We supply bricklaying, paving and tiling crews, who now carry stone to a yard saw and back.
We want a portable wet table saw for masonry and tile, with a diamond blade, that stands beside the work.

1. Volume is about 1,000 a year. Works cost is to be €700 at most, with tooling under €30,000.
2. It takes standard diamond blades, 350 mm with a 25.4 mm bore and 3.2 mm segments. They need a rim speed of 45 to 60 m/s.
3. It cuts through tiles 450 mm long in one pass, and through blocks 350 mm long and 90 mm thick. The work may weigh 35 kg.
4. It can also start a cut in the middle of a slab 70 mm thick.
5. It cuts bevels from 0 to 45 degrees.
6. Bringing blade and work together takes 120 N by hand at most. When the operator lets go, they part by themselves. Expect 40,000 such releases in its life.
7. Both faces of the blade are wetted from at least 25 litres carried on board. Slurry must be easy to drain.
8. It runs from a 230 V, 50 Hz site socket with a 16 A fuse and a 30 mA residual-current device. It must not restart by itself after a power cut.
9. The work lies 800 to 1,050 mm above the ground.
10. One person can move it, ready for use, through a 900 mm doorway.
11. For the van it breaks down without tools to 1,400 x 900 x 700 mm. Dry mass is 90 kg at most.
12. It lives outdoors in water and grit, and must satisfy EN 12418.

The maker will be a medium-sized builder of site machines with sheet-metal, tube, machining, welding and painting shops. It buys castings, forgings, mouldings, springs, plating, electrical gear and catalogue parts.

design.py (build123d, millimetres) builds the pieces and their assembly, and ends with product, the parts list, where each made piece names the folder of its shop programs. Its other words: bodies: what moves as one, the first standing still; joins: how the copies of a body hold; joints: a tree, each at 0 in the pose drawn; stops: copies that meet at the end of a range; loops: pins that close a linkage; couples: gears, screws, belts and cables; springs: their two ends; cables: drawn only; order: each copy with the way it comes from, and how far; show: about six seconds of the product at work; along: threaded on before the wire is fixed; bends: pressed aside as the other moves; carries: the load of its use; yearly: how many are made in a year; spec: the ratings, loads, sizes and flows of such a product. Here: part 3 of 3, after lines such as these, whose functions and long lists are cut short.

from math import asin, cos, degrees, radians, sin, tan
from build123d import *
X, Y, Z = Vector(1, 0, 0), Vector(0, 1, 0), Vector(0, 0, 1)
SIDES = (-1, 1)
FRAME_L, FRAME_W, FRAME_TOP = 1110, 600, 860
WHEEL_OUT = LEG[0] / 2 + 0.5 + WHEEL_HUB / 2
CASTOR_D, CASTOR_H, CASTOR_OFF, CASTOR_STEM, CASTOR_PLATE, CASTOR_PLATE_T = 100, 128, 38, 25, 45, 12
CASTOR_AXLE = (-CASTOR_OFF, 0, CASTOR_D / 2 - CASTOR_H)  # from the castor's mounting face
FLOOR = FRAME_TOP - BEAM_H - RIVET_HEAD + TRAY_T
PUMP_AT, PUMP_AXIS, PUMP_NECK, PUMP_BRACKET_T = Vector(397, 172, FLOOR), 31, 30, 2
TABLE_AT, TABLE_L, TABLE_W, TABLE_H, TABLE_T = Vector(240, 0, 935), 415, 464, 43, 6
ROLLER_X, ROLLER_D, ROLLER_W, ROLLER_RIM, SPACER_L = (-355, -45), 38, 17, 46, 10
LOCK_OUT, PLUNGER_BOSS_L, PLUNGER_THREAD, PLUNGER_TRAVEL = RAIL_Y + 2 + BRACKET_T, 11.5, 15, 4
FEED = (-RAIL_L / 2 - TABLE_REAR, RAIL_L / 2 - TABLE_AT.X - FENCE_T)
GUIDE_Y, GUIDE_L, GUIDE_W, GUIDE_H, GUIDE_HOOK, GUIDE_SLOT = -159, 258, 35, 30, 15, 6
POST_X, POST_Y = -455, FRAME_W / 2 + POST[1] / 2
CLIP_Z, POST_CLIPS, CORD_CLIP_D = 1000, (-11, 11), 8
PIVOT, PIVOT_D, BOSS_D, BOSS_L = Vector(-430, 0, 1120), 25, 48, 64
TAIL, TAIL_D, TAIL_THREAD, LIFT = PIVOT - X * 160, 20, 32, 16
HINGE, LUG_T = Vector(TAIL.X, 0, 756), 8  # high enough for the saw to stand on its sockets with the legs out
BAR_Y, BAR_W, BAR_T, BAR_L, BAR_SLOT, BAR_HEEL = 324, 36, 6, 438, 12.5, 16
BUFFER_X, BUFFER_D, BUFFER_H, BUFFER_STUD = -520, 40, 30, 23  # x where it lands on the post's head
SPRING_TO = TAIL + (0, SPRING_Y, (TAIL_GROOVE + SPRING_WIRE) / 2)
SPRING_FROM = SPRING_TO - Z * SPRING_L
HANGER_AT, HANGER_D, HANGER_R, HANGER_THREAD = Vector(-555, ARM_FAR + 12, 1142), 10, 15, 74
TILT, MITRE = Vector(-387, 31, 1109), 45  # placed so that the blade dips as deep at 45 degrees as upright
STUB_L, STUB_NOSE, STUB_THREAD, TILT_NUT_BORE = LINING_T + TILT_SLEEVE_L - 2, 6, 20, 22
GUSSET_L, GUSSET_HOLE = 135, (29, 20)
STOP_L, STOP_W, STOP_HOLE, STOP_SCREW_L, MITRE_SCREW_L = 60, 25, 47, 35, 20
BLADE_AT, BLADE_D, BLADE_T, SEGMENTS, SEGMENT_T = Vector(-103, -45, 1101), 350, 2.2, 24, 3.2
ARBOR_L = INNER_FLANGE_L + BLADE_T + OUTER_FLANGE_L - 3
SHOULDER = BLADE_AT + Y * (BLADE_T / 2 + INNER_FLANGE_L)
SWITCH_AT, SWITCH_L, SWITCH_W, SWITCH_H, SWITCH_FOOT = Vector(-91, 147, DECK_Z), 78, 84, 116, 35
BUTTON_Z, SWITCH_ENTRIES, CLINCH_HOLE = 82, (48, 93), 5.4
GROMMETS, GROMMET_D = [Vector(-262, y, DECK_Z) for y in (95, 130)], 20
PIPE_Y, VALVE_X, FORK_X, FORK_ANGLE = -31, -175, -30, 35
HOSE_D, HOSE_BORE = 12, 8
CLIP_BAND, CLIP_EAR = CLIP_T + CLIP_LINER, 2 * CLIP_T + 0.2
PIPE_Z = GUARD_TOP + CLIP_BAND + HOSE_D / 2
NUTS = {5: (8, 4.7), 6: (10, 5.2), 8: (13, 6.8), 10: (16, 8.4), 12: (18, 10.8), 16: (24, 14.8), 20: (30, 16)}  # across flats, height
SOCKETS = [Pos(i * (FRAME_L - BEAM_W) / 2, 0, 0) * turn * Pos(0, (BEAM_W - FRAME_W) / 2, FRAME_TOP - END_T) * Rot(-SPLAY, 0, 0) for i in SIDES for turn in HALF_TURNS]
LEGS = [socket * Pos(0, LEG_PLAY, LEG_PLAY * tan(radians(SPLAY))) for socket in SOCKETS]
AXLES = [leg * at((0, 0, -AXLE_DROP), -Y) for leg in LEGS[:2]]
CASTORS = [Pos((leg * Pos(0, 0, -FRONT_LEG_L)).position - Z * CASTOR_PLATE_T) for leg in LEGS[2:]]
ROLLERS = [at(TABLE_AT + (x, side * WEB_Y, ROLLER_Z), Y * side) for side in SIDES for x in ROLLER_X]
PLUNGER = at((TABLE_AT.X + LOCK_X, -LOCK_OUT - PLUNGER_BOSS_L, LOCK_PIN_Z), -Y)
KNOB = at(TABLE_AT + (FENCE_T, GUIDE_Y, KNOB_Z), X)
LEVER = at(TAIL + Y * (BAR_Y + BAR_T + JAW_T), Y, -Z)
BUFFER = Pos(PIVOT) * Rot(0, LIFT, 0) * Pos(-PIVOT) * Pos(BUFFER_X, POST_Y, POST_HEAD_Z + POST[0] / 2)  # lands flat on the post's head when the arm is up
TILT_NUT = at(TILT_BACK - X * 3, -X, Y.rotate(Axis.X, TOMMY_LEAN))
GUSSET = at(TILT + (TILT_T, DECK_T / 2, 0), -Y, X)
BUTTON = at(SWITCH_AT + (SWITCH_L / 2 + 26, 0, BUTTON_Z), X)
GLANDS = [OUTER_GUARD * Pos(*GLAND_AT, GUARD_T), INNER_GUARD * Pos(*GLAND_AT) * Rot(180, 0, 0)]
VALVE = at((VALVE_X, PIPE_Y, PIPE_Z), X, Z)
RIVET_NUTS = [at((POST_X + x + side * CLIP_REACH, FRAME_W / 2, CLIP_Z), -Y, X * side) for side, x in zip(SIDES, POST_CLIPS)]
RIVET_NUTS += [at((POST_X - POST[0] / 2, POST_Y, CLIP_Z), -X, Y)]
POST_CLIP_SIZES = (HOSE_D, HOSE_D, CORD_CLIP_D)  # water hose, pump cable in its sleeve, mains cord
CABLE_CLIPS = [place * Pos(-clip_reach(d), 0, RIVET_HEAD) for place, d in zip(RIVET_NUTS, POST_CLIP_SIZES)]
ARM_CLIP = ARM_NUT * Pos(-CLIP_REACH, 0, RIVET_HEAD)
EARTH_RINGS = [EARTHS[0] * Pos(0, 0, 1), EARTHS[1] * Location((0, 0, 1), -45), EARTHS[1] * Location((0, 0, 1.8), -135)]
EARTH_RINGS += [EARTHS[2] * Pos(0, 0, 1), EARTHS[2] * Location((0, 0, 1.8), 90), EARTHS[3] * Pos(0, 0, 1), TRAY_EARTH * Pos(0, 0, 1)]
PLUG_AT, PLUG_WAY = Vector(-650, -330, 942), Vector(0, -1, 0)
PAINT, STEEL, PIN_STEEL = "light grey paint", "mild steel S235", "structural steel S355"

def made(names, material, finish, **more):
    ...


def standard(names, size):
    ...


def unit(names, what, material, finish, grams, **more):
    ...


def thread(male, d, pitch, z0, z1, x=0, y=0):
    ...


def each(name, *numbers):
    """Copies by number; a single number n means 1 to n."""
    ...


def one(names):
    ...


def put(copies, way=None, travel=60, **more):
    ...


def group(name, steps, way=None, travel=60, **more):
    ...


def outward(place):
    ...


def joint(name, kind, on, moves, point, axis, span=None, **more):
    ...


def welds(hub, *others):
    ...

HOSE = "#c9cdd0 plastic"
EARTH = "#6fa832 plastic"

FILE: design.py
MOTOR = "single-phase saw motor 230 V 50 Hz 2200 W 2800 rpm IP55 with shaft seal, capacitor, thermal protector and earth terminal, arbor 25.4 with 5 mm keyway, M20 left-hand"
SWITCH = "no-volt-release switch 230 V 16 A IP54 with stop button and cable glands"
WHEEL = "solid wheel 125 x 32, bore 12, plain bearing, rubber, 90 kg"
CASTOR = "swivel castor 100 x 32, rubber, 128 high, M12x25 stem, pedal locks wheel and swivel, 70 kg"
PLUNGER_UNIT = "index plunger M8x1, pin 4, travel 4, with rest position"
TERMINAL = "crimp ring terminal M5, blue, 1.5-2.5 mm2"
CLIP = "P-clip {} mm, band 12 wide, rubber-lined steel, M5"
VALVE_UNIT = "mini plug valve with 8 mm hose tails and T handle"
ROLLER_NAMES = each("Guide roller", 2) + each("Flat roller", 2)
LEG_NAMES = each("Wheel leg", 2) + each("Front leg", 2)

STUDS = each("Short stud", 3) + one("Long stud")
POST_LINES = [(place * Pos(0, 0, CLIP_BAND + d / 2)).position for place, d in zip(CABLE_CLIPS, POST_CLIP_SIZES)]
ARM_LINES = [(ARM_CLIP * Pos(x, 0, CLIP_BAND + HOSE_D / 2)).position for x in (1.8, -4.2)]  # cord and earth bond, side by side in the clip
EARTH_ENDS = [((place * Pos(17.8, 0, 2)).position, Plane(place).x_dir) for place in EARTH_RINGS]
SWITCH_GLANDS = [SWITCH_AT + (-SWITCH_L / 2 - 34, -12, z) for z in SWITCH_ENTRIES]
MOTOR_GLANDS = [SHOULDER + (-145, y, 0) for y in (120, 170)]

product = {
    "name": "Wet masonry and tile table saw",
    "yearly": 1000,
    "pieces": {
        **made("Side beam, End beam, Socket, Rail bracket, Wheel leg, Front leg, Post, Post head, Pivot boss, Bar lug, Arm beam, Arm plate, Buffer bracket, Cross beam, Cross cap, Tilt sleeve, "
               "Hanger sleeve, Tilt plate, Gusset, Motor bracket, Handle, Inner guard, Outer guard, Axle, Short stud, Long stud", STEEL, PAINT),
        **made("Stop lug", STEEL, PAINT, threads=[thread(False, 8, 1.25, 0, LUG_T, STOP_HOLE)]),
        **made("Castor plate", STEEL, PAINT, threads=[thread(False, 12, 1.75, 0, CASTOR_PLATE_T)]),
        **made("Pivot pin, Tail pin", PIN_STEEL, PAINT),
        **made("Tilt stub", PIN_STEEL, PAINT, threads=[thread(True, 16, 2, STUB_L, STUB_L + STUB_THREAD)]),
        **made("Tilt nut", STEEL, "zinc steel", threads=[thread(False, 16, 2, 0, TILT_NUT_BORE)]),
        **made("Hanger", STEEL, "zinc steel", threads=[{"male": True, "d": HANGER_D, "pitch": 1.5, "from": Vector(), "to": -Y * HANGER_THREAD}]),
        **made("Rail, Rail stop, Rail tie, Lock bracket, Plunger boss, Lock bar, Tommy bar", STEEL, "zinc steel"),
        **made("Guide roller, Flat roller, Inner flange, Outer flange", "steel C45", "zinc steel"),
        **made("Roller spacer, Spring spool, Hinge pin", "free-cutting steel 11SMnPb30", "zinc steel"),
        **made("Tray, Tray tab, Pump bracket", "stainless steel 304", "stainless steel"),
        **made("Table", "aluminium A356", "aluminium"),
        **made("Fence", "aluminium 5052-H32", "aluminium"),
        **made("Rip guide", "aluminium 6061-T6", "aluminium"),
        **made("Spring", "spring steel", "zinc steel"),
        **made("Curtain", "PVC", "#8e9194 plastic", flexible=True),  # soft sheet, which keeps a hot fold and can be welded
        **made("Flap", "rubber EPDM", "#8e9194 plastic"),
        **made("Grip, Drain plug", "rubber EPDM", "black rubber"),
        **standard("Rail screw", "ISO4017 M8x20 stainless"),
        **standard("Tie screw", "ISO4017 M6x10 with locking patch"),
        **standard("Tray screw", "ISO4017 M5x20 with locking patch"),
        **standard("Mitre screw", "ISO4017 M8x20"),
        **standard("Guard screw", "ISO4017 M8x16"),
        **standard("Motor screw", "ISO4017 M8x30"),
        **standard("Stop screw", "ISO4017 M8x35"),
        **standard("Fence screw, Lock screw", "ISO4017 M6x16 with locking patch"),
        **standard("Roller screw", "ISO4017 M10x40 with locking patch"),
        **standard("Depth screw", "ISO4017 M10x25"),
        **standard("Tension screw", "ISO4017 M10x160"),
        **standard("Tension nut", "ISO4035 M10"),
        **standard("Flap screw", "ISO4017 M5x16 stainless"),
        **standard("Switch screw", "ISO7045 M4x45 with locking patch"),
        **standard("Hose clip screw", "ISO7045 M5x12 stainless"),
        **standard("Cable clip screw", "ISO7045 M5x16 with locking patch"),
        **standard("Switch nut", "CLINCH M4"),
        **standard("Guard nut, Motor nut, Axle nut, Buffer nut", "ISO7040 M8"),
        **standard("Rail nut", "ISO7040 M8 stainless"),
        **standard("Pump nut", "DIN315 M5 stainless"),
        **standard("Flap nut, Hose clip nut, Earth nut", "ISO7040 M5 stainless"),
        **standard("Hinge nut", "ISO7040 M12"),
        **standard("Stop nut", "ISO4032 M8"),
        **standard("Roller nut, Hanger nut", "ISO4032 M10"),
        **standard("Depth nut", "ISO7040 M10"),
        **standard("Pivot nut", "ISO4035 M16"),
        **standard("Pivot lock nut", "ISO4032 M16"),
        **standard("Axle washer", "ISO7089 M8"),
        **standard("Roller washer, Depth washer", "ISO7089 M10"),
        **standard("Pivot washer", "ISO7089 M16"),
        **standard("Bearing inner ring, Bearing outer ring", "BEARING 6200"),  # rubber-sealed, 2RS
        **unit("Circlip", "bore circlip DIN 472 30 x 1.2, groove 31.4 x 1.3", "spring steel", "zinc steel", 2),
        **unit("Guard cap nut", "self-locking cap nut DIN986 M6", "steel", "zinc steel", 3, threads=[thread(False, 6, 1, 0, 9)]),
        **unit("Depth stop", "thick washer DIN6340 M10, 28 x 4", "steel", "zinc steel", 16),
        **unit("Lever washer", "thick washer DIN6340 M12, 35 x 5", "steel", "zinc steel", 32),
        **unit("Tilt circlip", "shaft circlip DIN 471 30 x 1.5, groove 28.6 x 1.6", "spring steel", "zinc steel", 3),
        **unit("Tilt bush", "flanged plain bush 30 x 34 x 26, flange 42, plastic", "filled pa6 with solid lubricant", "dark grey plastic", 9),
        **unit("Tilt lining", "friction washer 56 x 30.3 x 2, moulded brake lining", "phenolic laminate", "dark grey plastic", 7),
        **unit("Rivet nut, Tray nut", "blind rivet nut M5, flat head, sheet 0.5-3, steel", "zinc steel", "zinc steel", 2, threads=[thread(False, 5, 0.8, -12, -6.5)]),
        **unit("Earth stud", "weld stud M5 x 12, ISO 13918 PT, steel 4.8, copper plated", "mild steel S235", "copper plated steel", 1.7, threads=[thread(True, 5, 0.8, 1, 12)]),
        **unit("Pump stud, Tray earth stud", "weld stud M5 x 12, ISO 13918 PT, A2", "stainless steel 304", "stainless steel", 1.7, threads=[thread(True, 5, 0.8, 1, 12)]),
        **unit("Earth ring", TERMINAL, "copper, tinned", "tin", 0.8),
        **unit("Earth sleeve", TERMINAL, "pvc", "blue plastic", 0.1),
        **unit("Tilt washer", "large washer ISO7093 M16, 50 x 3", "steel", "zinc steel", 41),
        **unit("Motor washer", "large washer M8, 30 x 3", "steel", "zinc steel", 15),
        **unit("Rail washer", "large washer ISO7093 M8, 24 x 2, A2", "stainless steel 304", "stainless steel", 6),
        **unit("Flap washer, Tray washer, Pump washer", "large washer ISO7093 M5, 15 x 1, A2", "stainless steel 304", "stainless steel", 1.2),

        **unit("Weld nut", "weld nut DIN929 M8", "mild steel", PAINT, 6, threads=[thread(False, 8, 1.25, 0, 6.5)]),
        **unit("Eye screw", "eye bolt DIN580 M8, zinc-plated", "forged steel C15E", "zinc steel", 47, threads=[thread(True, 8, 1.25, 0, 13)]),
        **unit("Blade nut", "hexagon nut M20 left-hand", "steel", "zinc steel", 58, threads=[thread(False, 20, 2.5, 0, NUTS[20][1])]),  # this thread and the arbor's are left-handed
        **unit("Wheel centre", WHEEL, "pa6", "white nylon", 130),
        **unit("Wheel tread", WHEEL, "rubber", "black rubber", 170),
        **unit("Castor stem", CASTOR, "steel", "zinc steel", 65, threads=[thread(True, 12, 1.75, 0, CASTOR_STEM)]),
        **unit("Castor fork", CASTOR, "steel", "zinc steel", 310),
        **unit("Castor wheel", CASTOR, "rubber", "black rubber", 275),
        **unit("Buffer", "rubber buffer 40 x 30, 70 Shore A, M8x23 stud on one face", "rubber", "black rubber", 75, threads=[thread(True, 8, 1.25, BUFFER_H, BUFFER_H + BUFFER_STUD)]),
        **unit("Pivot bush", "flanged plain bush 25 x 28 x 21.5, flange 35, plastic", "filled pa6 with solid lubricant", "dark grey plastic", 4.7),
        **unit("Guide knob", "lobed clamping knob 32 on an M6x30 stud", "pa6 on a steel stud", "black plastic", 18, threads=[thread(True, 6, 1, 0, 30)]),
        **unit("Height lever", "tapped clamping lever M12, lever 108 mm, zinc", "zinc die casting on a steel insert", "black paint", 214, threads=[thread(False, 12, 1.75, 0, 18)]),
        **unit("Plunger body", PLUNGER_UNIT, "steel", "zinc steel", 6, threads=[thread(True, 8, 1, -PLUNGER_THREAD, -1)]),
        **unit("Plunger pin", PLUNGER_UNIT, "steel pin with a pa6 knob", "black plastic", 6),
        **unit("Pump", "submersible water pump 230 V 50 Hz 35 W IP68, 2.5 m head, 1200 l/h, with thermal cut-out and earthed cable, 8 mm hose tail", "ABS", "black plastic", 550),
        **unit("Motor", MOTOR, "aluminium", "grey paint", 12750),
        **unit("Motor shaft", MOTOR, "steel C45", "steel", 1750, threads=[thread(True, 20, 2.5, ARBOR_L, ARBOR_L + 23)]),
        **unit("Key", "parallel key DIN6885 A 5 x 5 x 18", "steel C45", "bright steel", 3.3),
        **unit("Blade", "segmented diamond blade 350 x 3.2 x 25.4", "hardened steel with diamond segments", "steel", 1600),
        **unit("Switch", SWITCH, "PA6-GF30 V0", "dark grey plastic", 520),
        **unit("Stop button", SWITCH, "PA6-GF30 V0", "#c0281e plastic", 12),
        **unit("Handle plug", "tube end plug or cap, plug for tube dia. 25 x 1-2.5", "polyethylene", "black plastic", 2.9),
        **unit("Grommet", "rubber grommet for a 20 mm hole, 20 x 15, 3 mm panel", "rubber", "black rubber", 2.2),
        **unit("Gland", "cable gland PG13.5, nylon, with rubber seal", "pa6", "grey plastic", 12, threads=[thread(True, 20.4, 1.41, -8, 0)]),
        **unit("Gland nut", "locknut PG13.5, nylon", "pa6", "grey plastic", 2.2, threads=[thread(False, 20.4, 1.41, 0, 6)]),
        **unit("Hose clip, Cable clip", CLIP.format(HOSE_D), "zinc steel", "zinc steel", 5.9),
        **unit("Hose clip liner, Cable clip liner", CLIP.format(HOSE_D), "rubber", "black rubber", 1.3, flexible=True),
        **unit("Cord clip", CLIP.format(CORD_CLIP_D), "zinc steel", "zinc steel", 4.9),
        **unit("Cord clip liner", CLIP.format(CORD_CLIP_D), "rubber", "black rubber", 0.9, flexible=True),
        **unit("Valve", VALVE_UNIT, "brass", "nickel", 55),
        **unit("Valve handle", VALVE_UNIT, "brass", "black plastic", 14),
        **unit("Fork", "Y hose connector 8 mm", "acetal (POM)", "white plastic", 5),
        **unit("Link hose", "water hose 8 x 12, 105 long", "rubber EPDM", HOSE, 8, tube=HOSE_D),
        **unit("Outer hose", "water hose 8 x 12, 320 long", "rubber EPDM", HOSE, 25, tube=HOSE_D),
        **unit("Inner hose", "water hose 8 x 12, 310 long", "rubber EPDM", HOSE, 24, tube=HOSE_D),
        **unit("Mains plug", "European mains plug CEE 7/7, 16 A, with cord 3 x 1.5 mm2", "pvc", "black plastic", 60),  # for a socket with a 16 A fuse and a 30 mA residual-current device
    },
    "bodies": {
        "frame": one("Side beam"),  # the legs pull out when their eye screws are slackened, but are taken as fixed
        **{f"wheel {n}": [f"Wheel centre-{n}", f"Wheel tread-{n}"] for n in (1, 2)},
        **{f"castor {n}": [f"Castor fork-{n}"] for n in (1, 2)},
        **{f"castor wheel {n}": [f"Castor wheel-{n}"] for n in (1, 2)},
        "table": one("Table, Fence, Plunger boss, Plunger body") + each("Lock bracket", 2)
        + [c for name in ("Fence screw", "Lock screw", "Bearing inner ring", "Roller spacer", "Roller screw", "Roller washer", "Roller nut") for c in each(name, 4)],
        **{f"roller {n}": [name, f"Bearing outer ring-{n}", f"Circlip-{n}"] for n, name in enumerate(ROLLER_NAMES, 1)},
        "plunger": one("Plunger pin"),
        "guide": one("Rip guide"),
        "knob": one("Guide knob"),
        "arm": one("Arm beam, Arm plate, Cross beam, Tilt sleeve, Pivot pin, Pivot washer, Pivot nut, Pivot lock nut, Tail pin, Hanger sleeve, Hanger, Mitre screw, Buffer bracket, Buffer, Buffer nut")
        + [c for name in ("Cross cap", "Tilt bush", "Hanger nut", "Lever washer") for c in each(name, 2)] + ["Stop lug-2", "Stop nut-2", "Rivet nut-4", "Cable clip-3", "Cable clip liner-3", "Cable clip screw-4"]
        + ["Curtain-1"],  # it hangs limp over the tray's rim, but is carried stiffly with the arm
        "lever": one("Height lever"),
        "bar": one("Lock bar, Depth screw, Depth stop, Depth washer, Depth nut"),
        "head": one("Tilt plate, Tilt stub, Tilt circlip, Gusset, Tilt lining, Tilt washer, Stop lug, Stop screw, Stop nut, Motor bracket, Handle, Handle plug, Grip, Motor, Switch, Inner guard, Outer guard, Flap, "
                    "Valve, Link hose, Fork, Outer hose, Inner hose") + STUDS + ["Earth stud-2", "Earth nut-2"] + each("Earth ring", 2, 3) + each("Earth sleeve", 2, 3)
        + [c for name in ("Motor screw", "Motor washer", "Motor nut", "Switch screw", "Switch nut", "Guard cap nut") for c in each(name, 4)]
        + [c for name in ("Guard screw", "Guard nut", "Hose clip", "Hose clip liner", "Hose clip screw", "Hose clip nut", "Grommet") for c in each(name, 3)]
        + [c for name in ("Flap washer", "Flap screw", "Flap nut", "Gland", "Gland nut") for c in each(name, 2)],
        "tilt handle": one("Tilt nut, Tommy bar"),
        "spindle": one("Motor shaft, Key, Inner flange, Blade, Outer flange, Blade nut"),
        "tap": one("Valve handle"),
        "button": one("Stop button"),
        "plug": one("Mains plug"),
    },
    "joins": [
        *[j for n in range(4) for j in welds(f"Socket-{n + 1}", f"Side beam-{n % 2 + 1}", f"End beam-{n // 2 + 1}", f"Weld nut-{n + 1}")],
        *[j for n in (1, 2) for j in welds(f"End beam-{n}", *each("Rail bracket", n, n + 2))],
        *welds("Tray-1", *each("Tray tab", 4), "Pump stud-1", "Tray earth stud-1"),
        *welds("Post-1", "Side beam-2", "Post head-1", "Bar lug-1", *each("Earth stud", 1, 3)),
        *welds("Rail stop-3", "Earth stud-4"),
        *welds("Post head-1", "Pivot boss-1"),
        *[j for n in (1, 2) for j in welds(f"Front leg-{n}", f"Castor plate-{n}")],
        *[j for n in (1, 2) for j in welds(f"Wheel leg-{n}", f"Axle-{n}") + welds(f"Rail-{n}", *each("Rail stop", 2 * n - 1, 2 * n))],
        *welds("Arm beam-1", *one("Arm plate, Buffer bracket, Pivot pin, Tail pin, Hanger sleeve"), "Cross cap-2"),
        *welds("Cross beam-1", *each("Cross cap", 2), "Tilt sleeve-1", "Stop lug-2"),
        *welds("Tilt plate-1", *one("Tilt stub, Stop lug, Motor bracket")),
        *welds("Gusset-1", "Tilt plate-1", "Tilt stub-1", "Motor bracket-1", "Earth stud-2"),
        *welds("Motor bracket-1", "Handle-1"),
        *welds("Lock bracket-1", "Plunger boss-1"),
        *welds("Tilt nut-1", "Tommy bar-1"),
        *welds("Outer guard-1", *STUDS),
        *[[bush, "Pivot boss-1", "press"] for bush in each("Pivot bush", 2)],
        *[[bush, "Tilt sleeve-1", "press"] for bush in each("Tilt bush", 2)],
        ["Tilt circlip-1", "Tilt stub-1", "snap"],
        *[[nut, "Motor bracket-1", "press"] for nut in each("Switch nut", 4)],
        *[[name, f"Bearing outer ring-{n}", "press"] for n, name in enumerate(ROLLER_NAMES, 1)],
        *[[name, f"Circlip-{n}", "snap"] for n, name in enumerate(ROLLER_NAMES, 1)],
        *[[grommet, sheet, "snap"] for grommet, sheet in zip(each("Grommet", 3), one("Motor bracket, Motor bracket, Gusset"))],
        *[[nut, "Post-1", "crimp"] for nut in each("Rivet nut", 3)], ["Rivet nut-4", "Cross beam-1", "crimp"],
        *[[nut, f"Side beam-{n // 2 + 1}", "crimp"] for n, nut in enumerate(each("Tray nut", 4))],
        ["Curtain-1", "Hanger-1", "linked"], ["Grip-1", "Handle-1", "press"], ["Handle plug-1", "Handle-1", "press"],
        ["Drain plug-1", "Tray-1", "press"], ["Pump-1", "Tray-1", "rests"],
        ["Link hose-1", "Valve-1", "press"], *[[hose, "Fork-1", "press"] for hose in one("Link hose, Outer hose, Inner hose")],
        ["Gland-1", "Outer hose-1", "clamp"], ["Gland-2", "Inner hose-1", "clamp"],
        *[[clip, held, "clamp"] for clip, held in zip(each("Hose clip liner", 3), one("Valve, Link hose, Link hose"))],
    ],

    "joints": [
        joint("blade", "hinge", "head", "spindle", BLADE_AT, Y),
        joint("feed", "slide", "frame", "table", TABLE_AT, X, FEED),
        joint("plunge", "hinge", "frame", "arm", PIVOT + Y * POST_Y, -Y, [0, LIFT], after={"height lock": 90}, holds_by=one("Lever washer, Lock bar")),  # the depth stop sets the lower end, here for a 350 blade
        joint("tilt", "hinge", "arm", "head", TILT, X, [0, MITRE], after={"feed": FEED[1], "tilt lock": 90}, holds_by=one("Tilt lining, Tilt sleeve")),
        joint("bar", "hinge", "frame", "bar", HINGE + Y * BAR_Y, Y, [-1, 2]),  # it only follows the tail pin
        joint("height lock", "screw", "arm", "lever", LEVER.position, Y, [0, 10 * 360], pitch=1.75, comes_out=True),
        joint("tilt lock", "screw", "head", "tilt handle", TILT_NUT.position, -X, [0, 8 * 360], pitch=2, comes_out=True),
        joint("rip", "slide", "table", "guide", KNOB.position, Y, [-TABLE_W / 2 - GUIDE_Y - GUIDE_W / 2, TABLE_W / 2 - GUIDE_Y + GUIDE_W / 2],
              after={"feed": FEED[1], "guide lock": 180}, holds_by=one("Guide knob, Fence"), comes_out=True),
        joint("guide lock", "screw", "guide", "knob", KNOB.position, X, [0, 10 * 360], pitch=1, comes_out=True),
        joint("transport pin", "slide", "table", "plunger", PLUNGER.position, Y, [0, PLUNGER_TRAVEL], after={"feed": FEED[1]}),
        joint("stop", "slide", "head", "button", BUTTON.position, -X, [0, 4]),
        joint("cord", "ball", "frame", "plug", PLUG_AT, PLUG_WAY, [-20, 20], slack=True),
        joint("water", "hinge", "head", "tap", VALVE.position, Z, [0, 90]),
        *[joint(f"wheel {n}", "hinge", "frame", f"wheel {n}", (place * Pos(0, 0, WHEEL_OUT)).position, outward(place)) for n, place in enumerate(AXLES, 1)],
        *[joint(f"castor {n}", "hinge", "frame", f"castor {n}", place.position, Z) for n, place in enumerate(CASTORS, 1)],
        *[joint(f"castor wheel {n}", "hinge", f"castor {n}", f"castor wheel {n}", (place * Pos(*CASTOR_AXLE)).position, Y) for n, place in enumerate(CASTORS, 1)],
        *[joint(f"roller {n}", "hinge", "table", f"roller {n}", (place * Pos(0, 0, SPACER_L)).position, Y) for n, place in enumerate(ROLLERS, 1)],
    ],
    "stops": [
        {"joint": "feed", "at": FEED[0], "between": one("Table, Rail stop")},
        {"joint": "feed", "at": FEED[1], "between": ["Fence-1", "Rail stop-2"]},
        {"joint": "plunge", "at": 0, "between": one("Lever washer, Depth stop")},
        {"joint": "plunge", "at": LIFT, "between": one("Buffer, Post head")},
        {"joint": "tilt", "at": 0, "between": one("Stop screw, Cross beam")},
        {"joint": "tilt", "at": MITRE, "between": one("Tilt plate, Mitre screw")},
    ],
    "loops": [{"between": ["bar", "arm"], "type": "slot", "at": TAIL + Y * (BAR_Y + BAR_T / 2), "axis": Y, "along": Z}],
    "couples": [{"follows": f"roller {n}", "drive": "feed", "between": [name, f"Rail-{(n + 1) // 2}"], "friction": True} for n, name in enumerate(ROLLER_NAMES, 1)],
    "springs": [{"copy": "Spring-1", "from": ["frame", SPRING_FROM], "to": ["arm", SPRING_TO]}],
    "bends": [one("Curtain, Table")],
    "cables": [  # the bights give the slack for plunge and tilt
        {"d": 8.4, "finish": "black rubber", "through": [  # mains cord: live, neutral and earth to the switch
            ["plug", PLUG_AT, -PLUG_WAY], ["frame", (-552, -295, FRAME_TOP + 6), (0.5, 1, 0)], ["frame", (-540, -200, FRAME_TOP + 5), Y], ["frame", (-540, 250, FRAME_TOP + 5), Y],
            ["frame", POST_LINES[2], Z], ["frame", (-496, 290, 1045), (0.7, -0.7, 0.5)], ["frame", (-445, 284, 1060), X], ["arm", ARM_LINES[0], -Y], ["head", (-340, 110, 1060), X],
            ["head", GROMMETS[1], Z], ["head", SWITCH_GLANDS[1], X]]},
        {"d": 9, "finish": "black rubber", "through": [  # switch to motor: live, neutral, earth and the thermal protector's return
            ["head", SWITCH_GLANDS[0], -X], ["head", GROMMETS[0], -Z], ["head", (-290, 96, 1130), -Z], ["head", MOTOR_GLANDS[0], X]]},
        {"d": HOSE_D, "finish": "black rubber", "through": [  # motor to pump, earthed, in a sleeve of hose
            ["head", MOTOR_GLANDS[1], -X], ["head", (-325, 215, 1060), (-0.5, 0.6, -1)], ["frame", (-370, 262, 945), -X], ["frame", (-425, 274, 1035), (-1, 0.5, 0)], ["frame", POST_LINES[1], -Z],
            ["frame", (-440, 249, 872), (0, -0.3, -1)], ["frame", (-380, 248, FLOOR + 6), X], ["frame", (230, 248, FLOOR + 6), X], ["frame", PUMP_AT + (-76, 30, PUMP_AXIS + 15), X]]},
        {"d": HOSE_D, "finish": HOSE, "through": [  # water hose, pushed onto the barbs of pump and valve; its bore of 8 is left undrawn
            ["frame", PUMP_AT + (-40, -9, PUMP_AXIS + 10), -X], ["frame", (200, 233, FLOOR + 6), -X], ["frame", (-400, 233, FLOOR + 6), -X], ["frame", (-466, 246, 872), (0, 0.4, 1)],
            ["frame", POST_LINES[0], Z], ["frame", (-452, 255, 1046), (0.6, -1, 0)], ["head", (-360, 150, 1055), (0.3, -1, 0.3)], ["head", (GUSSET * Pos(*GUSSET_HOLE)).position, -Y],
            ["head", (-350, PIPE_Y, 1175), Z], ["head", (-335, PIPE_Y, 1245), (0.7, 0, 1)], ["head", (VALVE_X - 30, PIPE_Y, PIPE_Z), X]]},
        {"d": 3.6, "finish": EARTH, "through": [  # earth bond, 2.5 mm2, from the motor's earth terminal to the head
            ["head", SHOULDER + (-130, 97, 27), -X], ["head", EARTH_ENDS[2][0], -EARTH_ENDS[2][1]]]},
        {"d": 3.6, "finish": EARTH, "through": [  # and on to the frame, past the plastic bushes
            ["head", *EARTH_ENDS[1]], ["head", (-375, 120, 1056), (-0.4, 1, 0)], ["arm", ARM_LINES[1], Y], ["frame", (-395, 300, 1000), (-0.4, 1, 0)], ["frame", EARTH_ENDS[0][0], -EARTH_ENDS[0][1]]]},
        {"d": 3.6, "finish": EARTH, "through": [  # from the post to the tray, past the frame's coat
            ["frame", *EARTH_ENDS[3]], ["frame", (-503, 311, 790), -Z], ["frame", (-505, 292, 773), -Y], ["frame", EARTH_ENDS[6][0], -EARTH_ENDS[6][1]]]},
        {"d": 3.6, "finish": EARTH, "through": [  # and to the far rail; the tie passes it on to the near rail, the steel rollers to the table
            ["frame", *EARTH_ENDS[4]], ["frame", EARTH_ENDS[5][0], -EARTH_ENDS[5][1]]]},
    ],
    "order": [
        put("Side beam"), put(each("Socket", 1, 3), -Y), put("End beam", -X), put(["End beam-2"], X), put(each("Socket", 2, 4), Y), put(["Side beam-2"], Y),
        *[put([f"Weld nut-{n}"], outward(place * Rot(90, 0, 0))) for n, place in enumerate(SOCKETS, 1)],
        *group("post", [put("Post head"), put("Pivot boss", Y, 80), put("Post", -Z), put("Bar lug", -X), put("Earth stud", X), put(["Earth stud-3"], -X)], Y, 60),
        put(each("Rail bracket", 4), Z), put(each("Tray nut", 4), -Z, 20),  # the frame is coated before the nuts and the tray go in
        *group("tray", [put("Tray"), put(each("Tray tab", 4), -Z, 20), put("Pump stud", Z, 100), put("Tray earth stud", -Z, 20)], -Z, 100),
        put(each("Tray washer", 4), -Z, 20), put(each("Tray screw", 4), -Z, 30),
        *[step for n, place in enumerate(AXLES, 1) for step in group(f"wheel leg {n}", [
            put([f"Wheel leg-{n}"]), put([f"Axle-{n}"], -outward(place), 100), put([f"Wheel centre-{n}", f"Wheel tread-{n}"], outward(place)),
            put([f"Axle washer-{n}"], outward(place)), put([f"Axle nut-{n}"], outward(place))], -outward(LEGS[n - 1]), 150)],
        *[step for n in (2, 3) for step in group(f"front leg {n - 1}", [
            put([LEG_NAMES[n]]), put([f"Castor plate-{n - 1}"], -Z),
            put([f"Castor stem-{n - 1}", f"Castor fork-{n - 1}", f"Castor wheel-{n - 1}"], -Z)], -outward(LEGS[n]), 150)],
        *[put([f"Eye screw-{n}"], outward(place * Rot(90, 0, 0))) for n, place in enumerate(SOCKETS, 1)],
        put("Drain plug", Z, 120),
        *group("rails", [put("Rail tie"), *[step for n in (1, 2) for step in group(f"rail {n}", [put([f"Rail-{n}"]), put(each("Rail stop", 2 * n - 1, 2 * n), Z), *[put(["Earth stud-4"], -X)] * (n == 2)], Z, 60)],
                         put(each("Tie screw", 2), Z)], Z, 60),
        put(each("Rail screw", 4), Z),
        *[put(each(name, 2 + side, 3 + side), path=[-Z * 20, -Y * side * 60, Z * 100]) for side in SIDES for name in ("Rail washer", "Rail nut")],
        *[put([f"Earth ring-{n}", f"Earth sleeve-{n}"], outward(EARTH_RINGS[n - 1]), 20) for n in (4, 5, 6, 7)], put(each("Earth nut", 3, 4), -X, 20), put(["Earth nut-5"], -Z, 20),
        *group("pump", [put("Pump bracket"), put("Pump", Z)], path=[-Y * 85, Z * 130]), put("Pump washer", Z, 20), put("Pump nut", Z, 20),
        put("Pivot bush", -Y), put(["Pivot bush-2"], Y),
        *group("arm", [put("Arm beam"), put("Pivot pin, Tail pin, Hanger sleeve", Y), put("Arm plate", -Y), put("Buffer bracket", Y), put(["Cross cap-2"], -Y), put("Cross beam", -Y),
                       put("Tilt sleeve", X, 90), put("Cross cap", -Y), put(["Stop lug-2"], -Z), put("Tilt bush", -X), put(["Tilt bush-2"], X), put(["Rivet nut-4"], X, 20),
                       put(["Stop nut-2"], Z, 25), put("Mitre screw", Z, 25), put("Buffer", -outward(BUFFER)), put("Buffer nut", outward(BUFFER)), *group("hanger", [put("Hanger"), put("Hanger nut", Y, 80)], -Y, 70), put(["Hanger nut-2"], Y)], -Y, 130),
        put("Pivot washer", Y), put("Pivot nut", Y), put("Pivot lock nut", Y),
        put("Spring", path=[Z * 5, Y * 80]), put("Lever washer", Y),
        *group("bar", [put("Lock bar"), put("Depth stop", -Y), put("Depth screw", -Y), put("Depth washer", Y), put("Depth nut", Y)], Y, 60, turn={"at": TAIL, "axis": Y, "angle": 12}),
        put("Hinge pin", -Y, 80), put("Hinge nut", Y), put(["Lever washer-2"], Y), put("Height lever", Y),
        put("Spring spool", path=[Z * 5, -Y * 60]), put("Tension nut", -X, 50), put("Tension screw", -Z, 180),  # with the arm up, the screw reaches the spool in the slack spring
        *group("head", [
            put("Tilt plate"), put("Tilt stub, Stop lug", -X), put("Gusset", X), put(["Earth stud-2"], Y), put("Motor bracket", Z), put("Handle", Z),
            put("Stop nut", Z), put("Stop screw", Z), put("Grip", Y, 110), put("Handle plug", -X, 20), put(each("Grommet", 2), Z), put(["Grommet-3"], Y),
            put(each("Switch nut", 4), -Z), put("Switch, Stop button", Z), put(each("Switch screw", 4), Z, 130),
            put("Motor, Motor shaft", -Z, 100), put(each("Motor washer", 4), Z), put(each("Motor screw", 4), Z), put(each("Motor nut", 2), path=[-Z * 18, -X * 80, -Z * 150]), put(each("Motor nut", 3, 4), -Z, 150),
            *[put([f"Earth ring-{n}", f"Earth sleeve-{n}"], Y, 20) for n in (2, 3)], put(["Earth nut-2"], Y, 20),
            put("Inner guard", -Y, 80), put(each("Guard screw", 3), -Y), put(each("Guard nut", 3), Y, 15), put(["Gland-2"], Y), put(["Gland nut-2"], -Y),
            put("Flap", X), put(each("Flap washer", 2), X), put(each("Flap screw", 2), X), put(each("Flap nut", 2), -X),
            *group("water", [put("Valve, Valve handle"), put("Hose clip, Hose clip liner", -X), put("Link hose", X),
                             *[put([f"Hose clip-{n}", f"Hose clip liner-{n}"], X, 130) for n in (2, 3)], put("Fork", X)], Z, 40),
            put(each("Hose clip screw", 3), Z), put(each("Hose clip nut", 3), -Z, 20), put("Tilt lining", -X, 100)], X, 130),
        put("Tilt circlip", -X, 40), put("Tilt washer", -X), *group("tilt handle", [put("Tilt nut"), put("Tommy bar", Plane(TILT_NUT).x_dir, 130)], -X, 40),
        put("Key", X, 20), put("Inner flange", -Y), put("Blade", -Y, 80), put("Outer flange", -Y), put("Blade nut", -Y),
        *group("outer guard", [put("Outer guard"), put(STUDS, Y), put("Gland", -Y), put("Gland nut", Y)], -Y, 100), put(each("Guard cap nut", 4), Y, 20),
        put("Outer hose, Inner hose", in_place="threaded"),
        put("Curtain", along="Hanger-1"),
        *[put(copies, outward(place), 20) for n, (place, (clip, k)) in enumerate(zip(RIVET_NUTS, [("Cable clip", 1), ("Cable clip", 2), ("Cord clip", 1)]), 1)
          for copies in ([f"Rivet nut-{n}"], [f"{clip}-{k}", f"{clip} liner-{k}"], [f"Cable clip screw-{n}"])],
        put(["Cable clip-3", "Cable clip liner-3"], X, 20), put(["Cable clip screw-4"], X, 20),
        put("Earth ring, Earth sleeve", X, 20), put("Earth nut", X, 20),
        *group("table", [put("Table"), put("Fence", X), put(each("Fence screw", 4), X)] + [step for n, place in enumerate(ROLLERS, 1) for step in [
            put([f"Roller spacer-{n}"], outward(place)),
            *group(f"roller {n}", [put([ROLLER_NAMES[n - 1]]), put([f"Bearing inner ring-{n}", f"Bearing outer ring-{n}"], outward(place)), put([f"Circlip-{n}"], outward(place))], outward(place), 60),
            put([f"Roller screw-{n}"], outward(place)), put([f"Roller washer-{n}"], -outward(place)), put([f"Roller nut-{n}"], -outward(place))]], path=[X * 255, Z * 100]),
        *group("table lock", [put("Lock bracket"), put("Plunger boss", -Y)], path=[-Y * 40, Z * 120]),
        put(["Lock bracket-2"], path=[Y * 40, Z * 120]), put(each("Lock screw", 2), -Y), put(each("Lock screw", 3, 4), Y),
        put("Plunger body, Plunger pin", path=[-Y * 30, Z * 120]), put("Rip guide", Z), put("Guide knob", X),
        put("Mains plug", -Y),
    ],
    "show": [
        {"move": {"feed": 250, "height lock": 90}, "seconds": 0.7},
        {"move": {"plunge": LIFT}, "seconds": 0.6},
        {"move": {"plunge": 0}, "seconds": 0.6},
        {"move": {"height lock": 0, "blade": 360}, "seconds": 0.3},
        {"move": {"feed": -300, "blade": 2520}, "seconds": 1.6, "steady": True},
        {"move": {"feed": 250, "tilt lock": 90}, "seconds": 0.7},
        {"move": {"tilt": MITRE}, "seconds": 0.7},
        {"move": {"tilt lock": 0, "blade": 2880}, "seconds": 0.3},
        {"move": {"feed": -150, "blade": 4320}, "seconds": 1.1, "steady": True},
    ],
    "carries": [{"on": ["Table-1"], "newtons": 400}],

    "spec": {
        "volts": 230, "watts": 2200, "grams": 81000,
        "loads": [{"joint": "blade", "newton_metres": 7.5}, {"on": "Grip-1", "newtons": 150, "way": -Z}],
        "flows": [{"of": "water", "bar": 0.2, "in": (VALVE_X - 44, PIPE_Y, PIPE_Z), "out": (GLANDS[0] * Pos(0, 0, -10)).position, "open": {"water": 0}, "shut": {"water": 90}, "bore": 5}],
    },
}
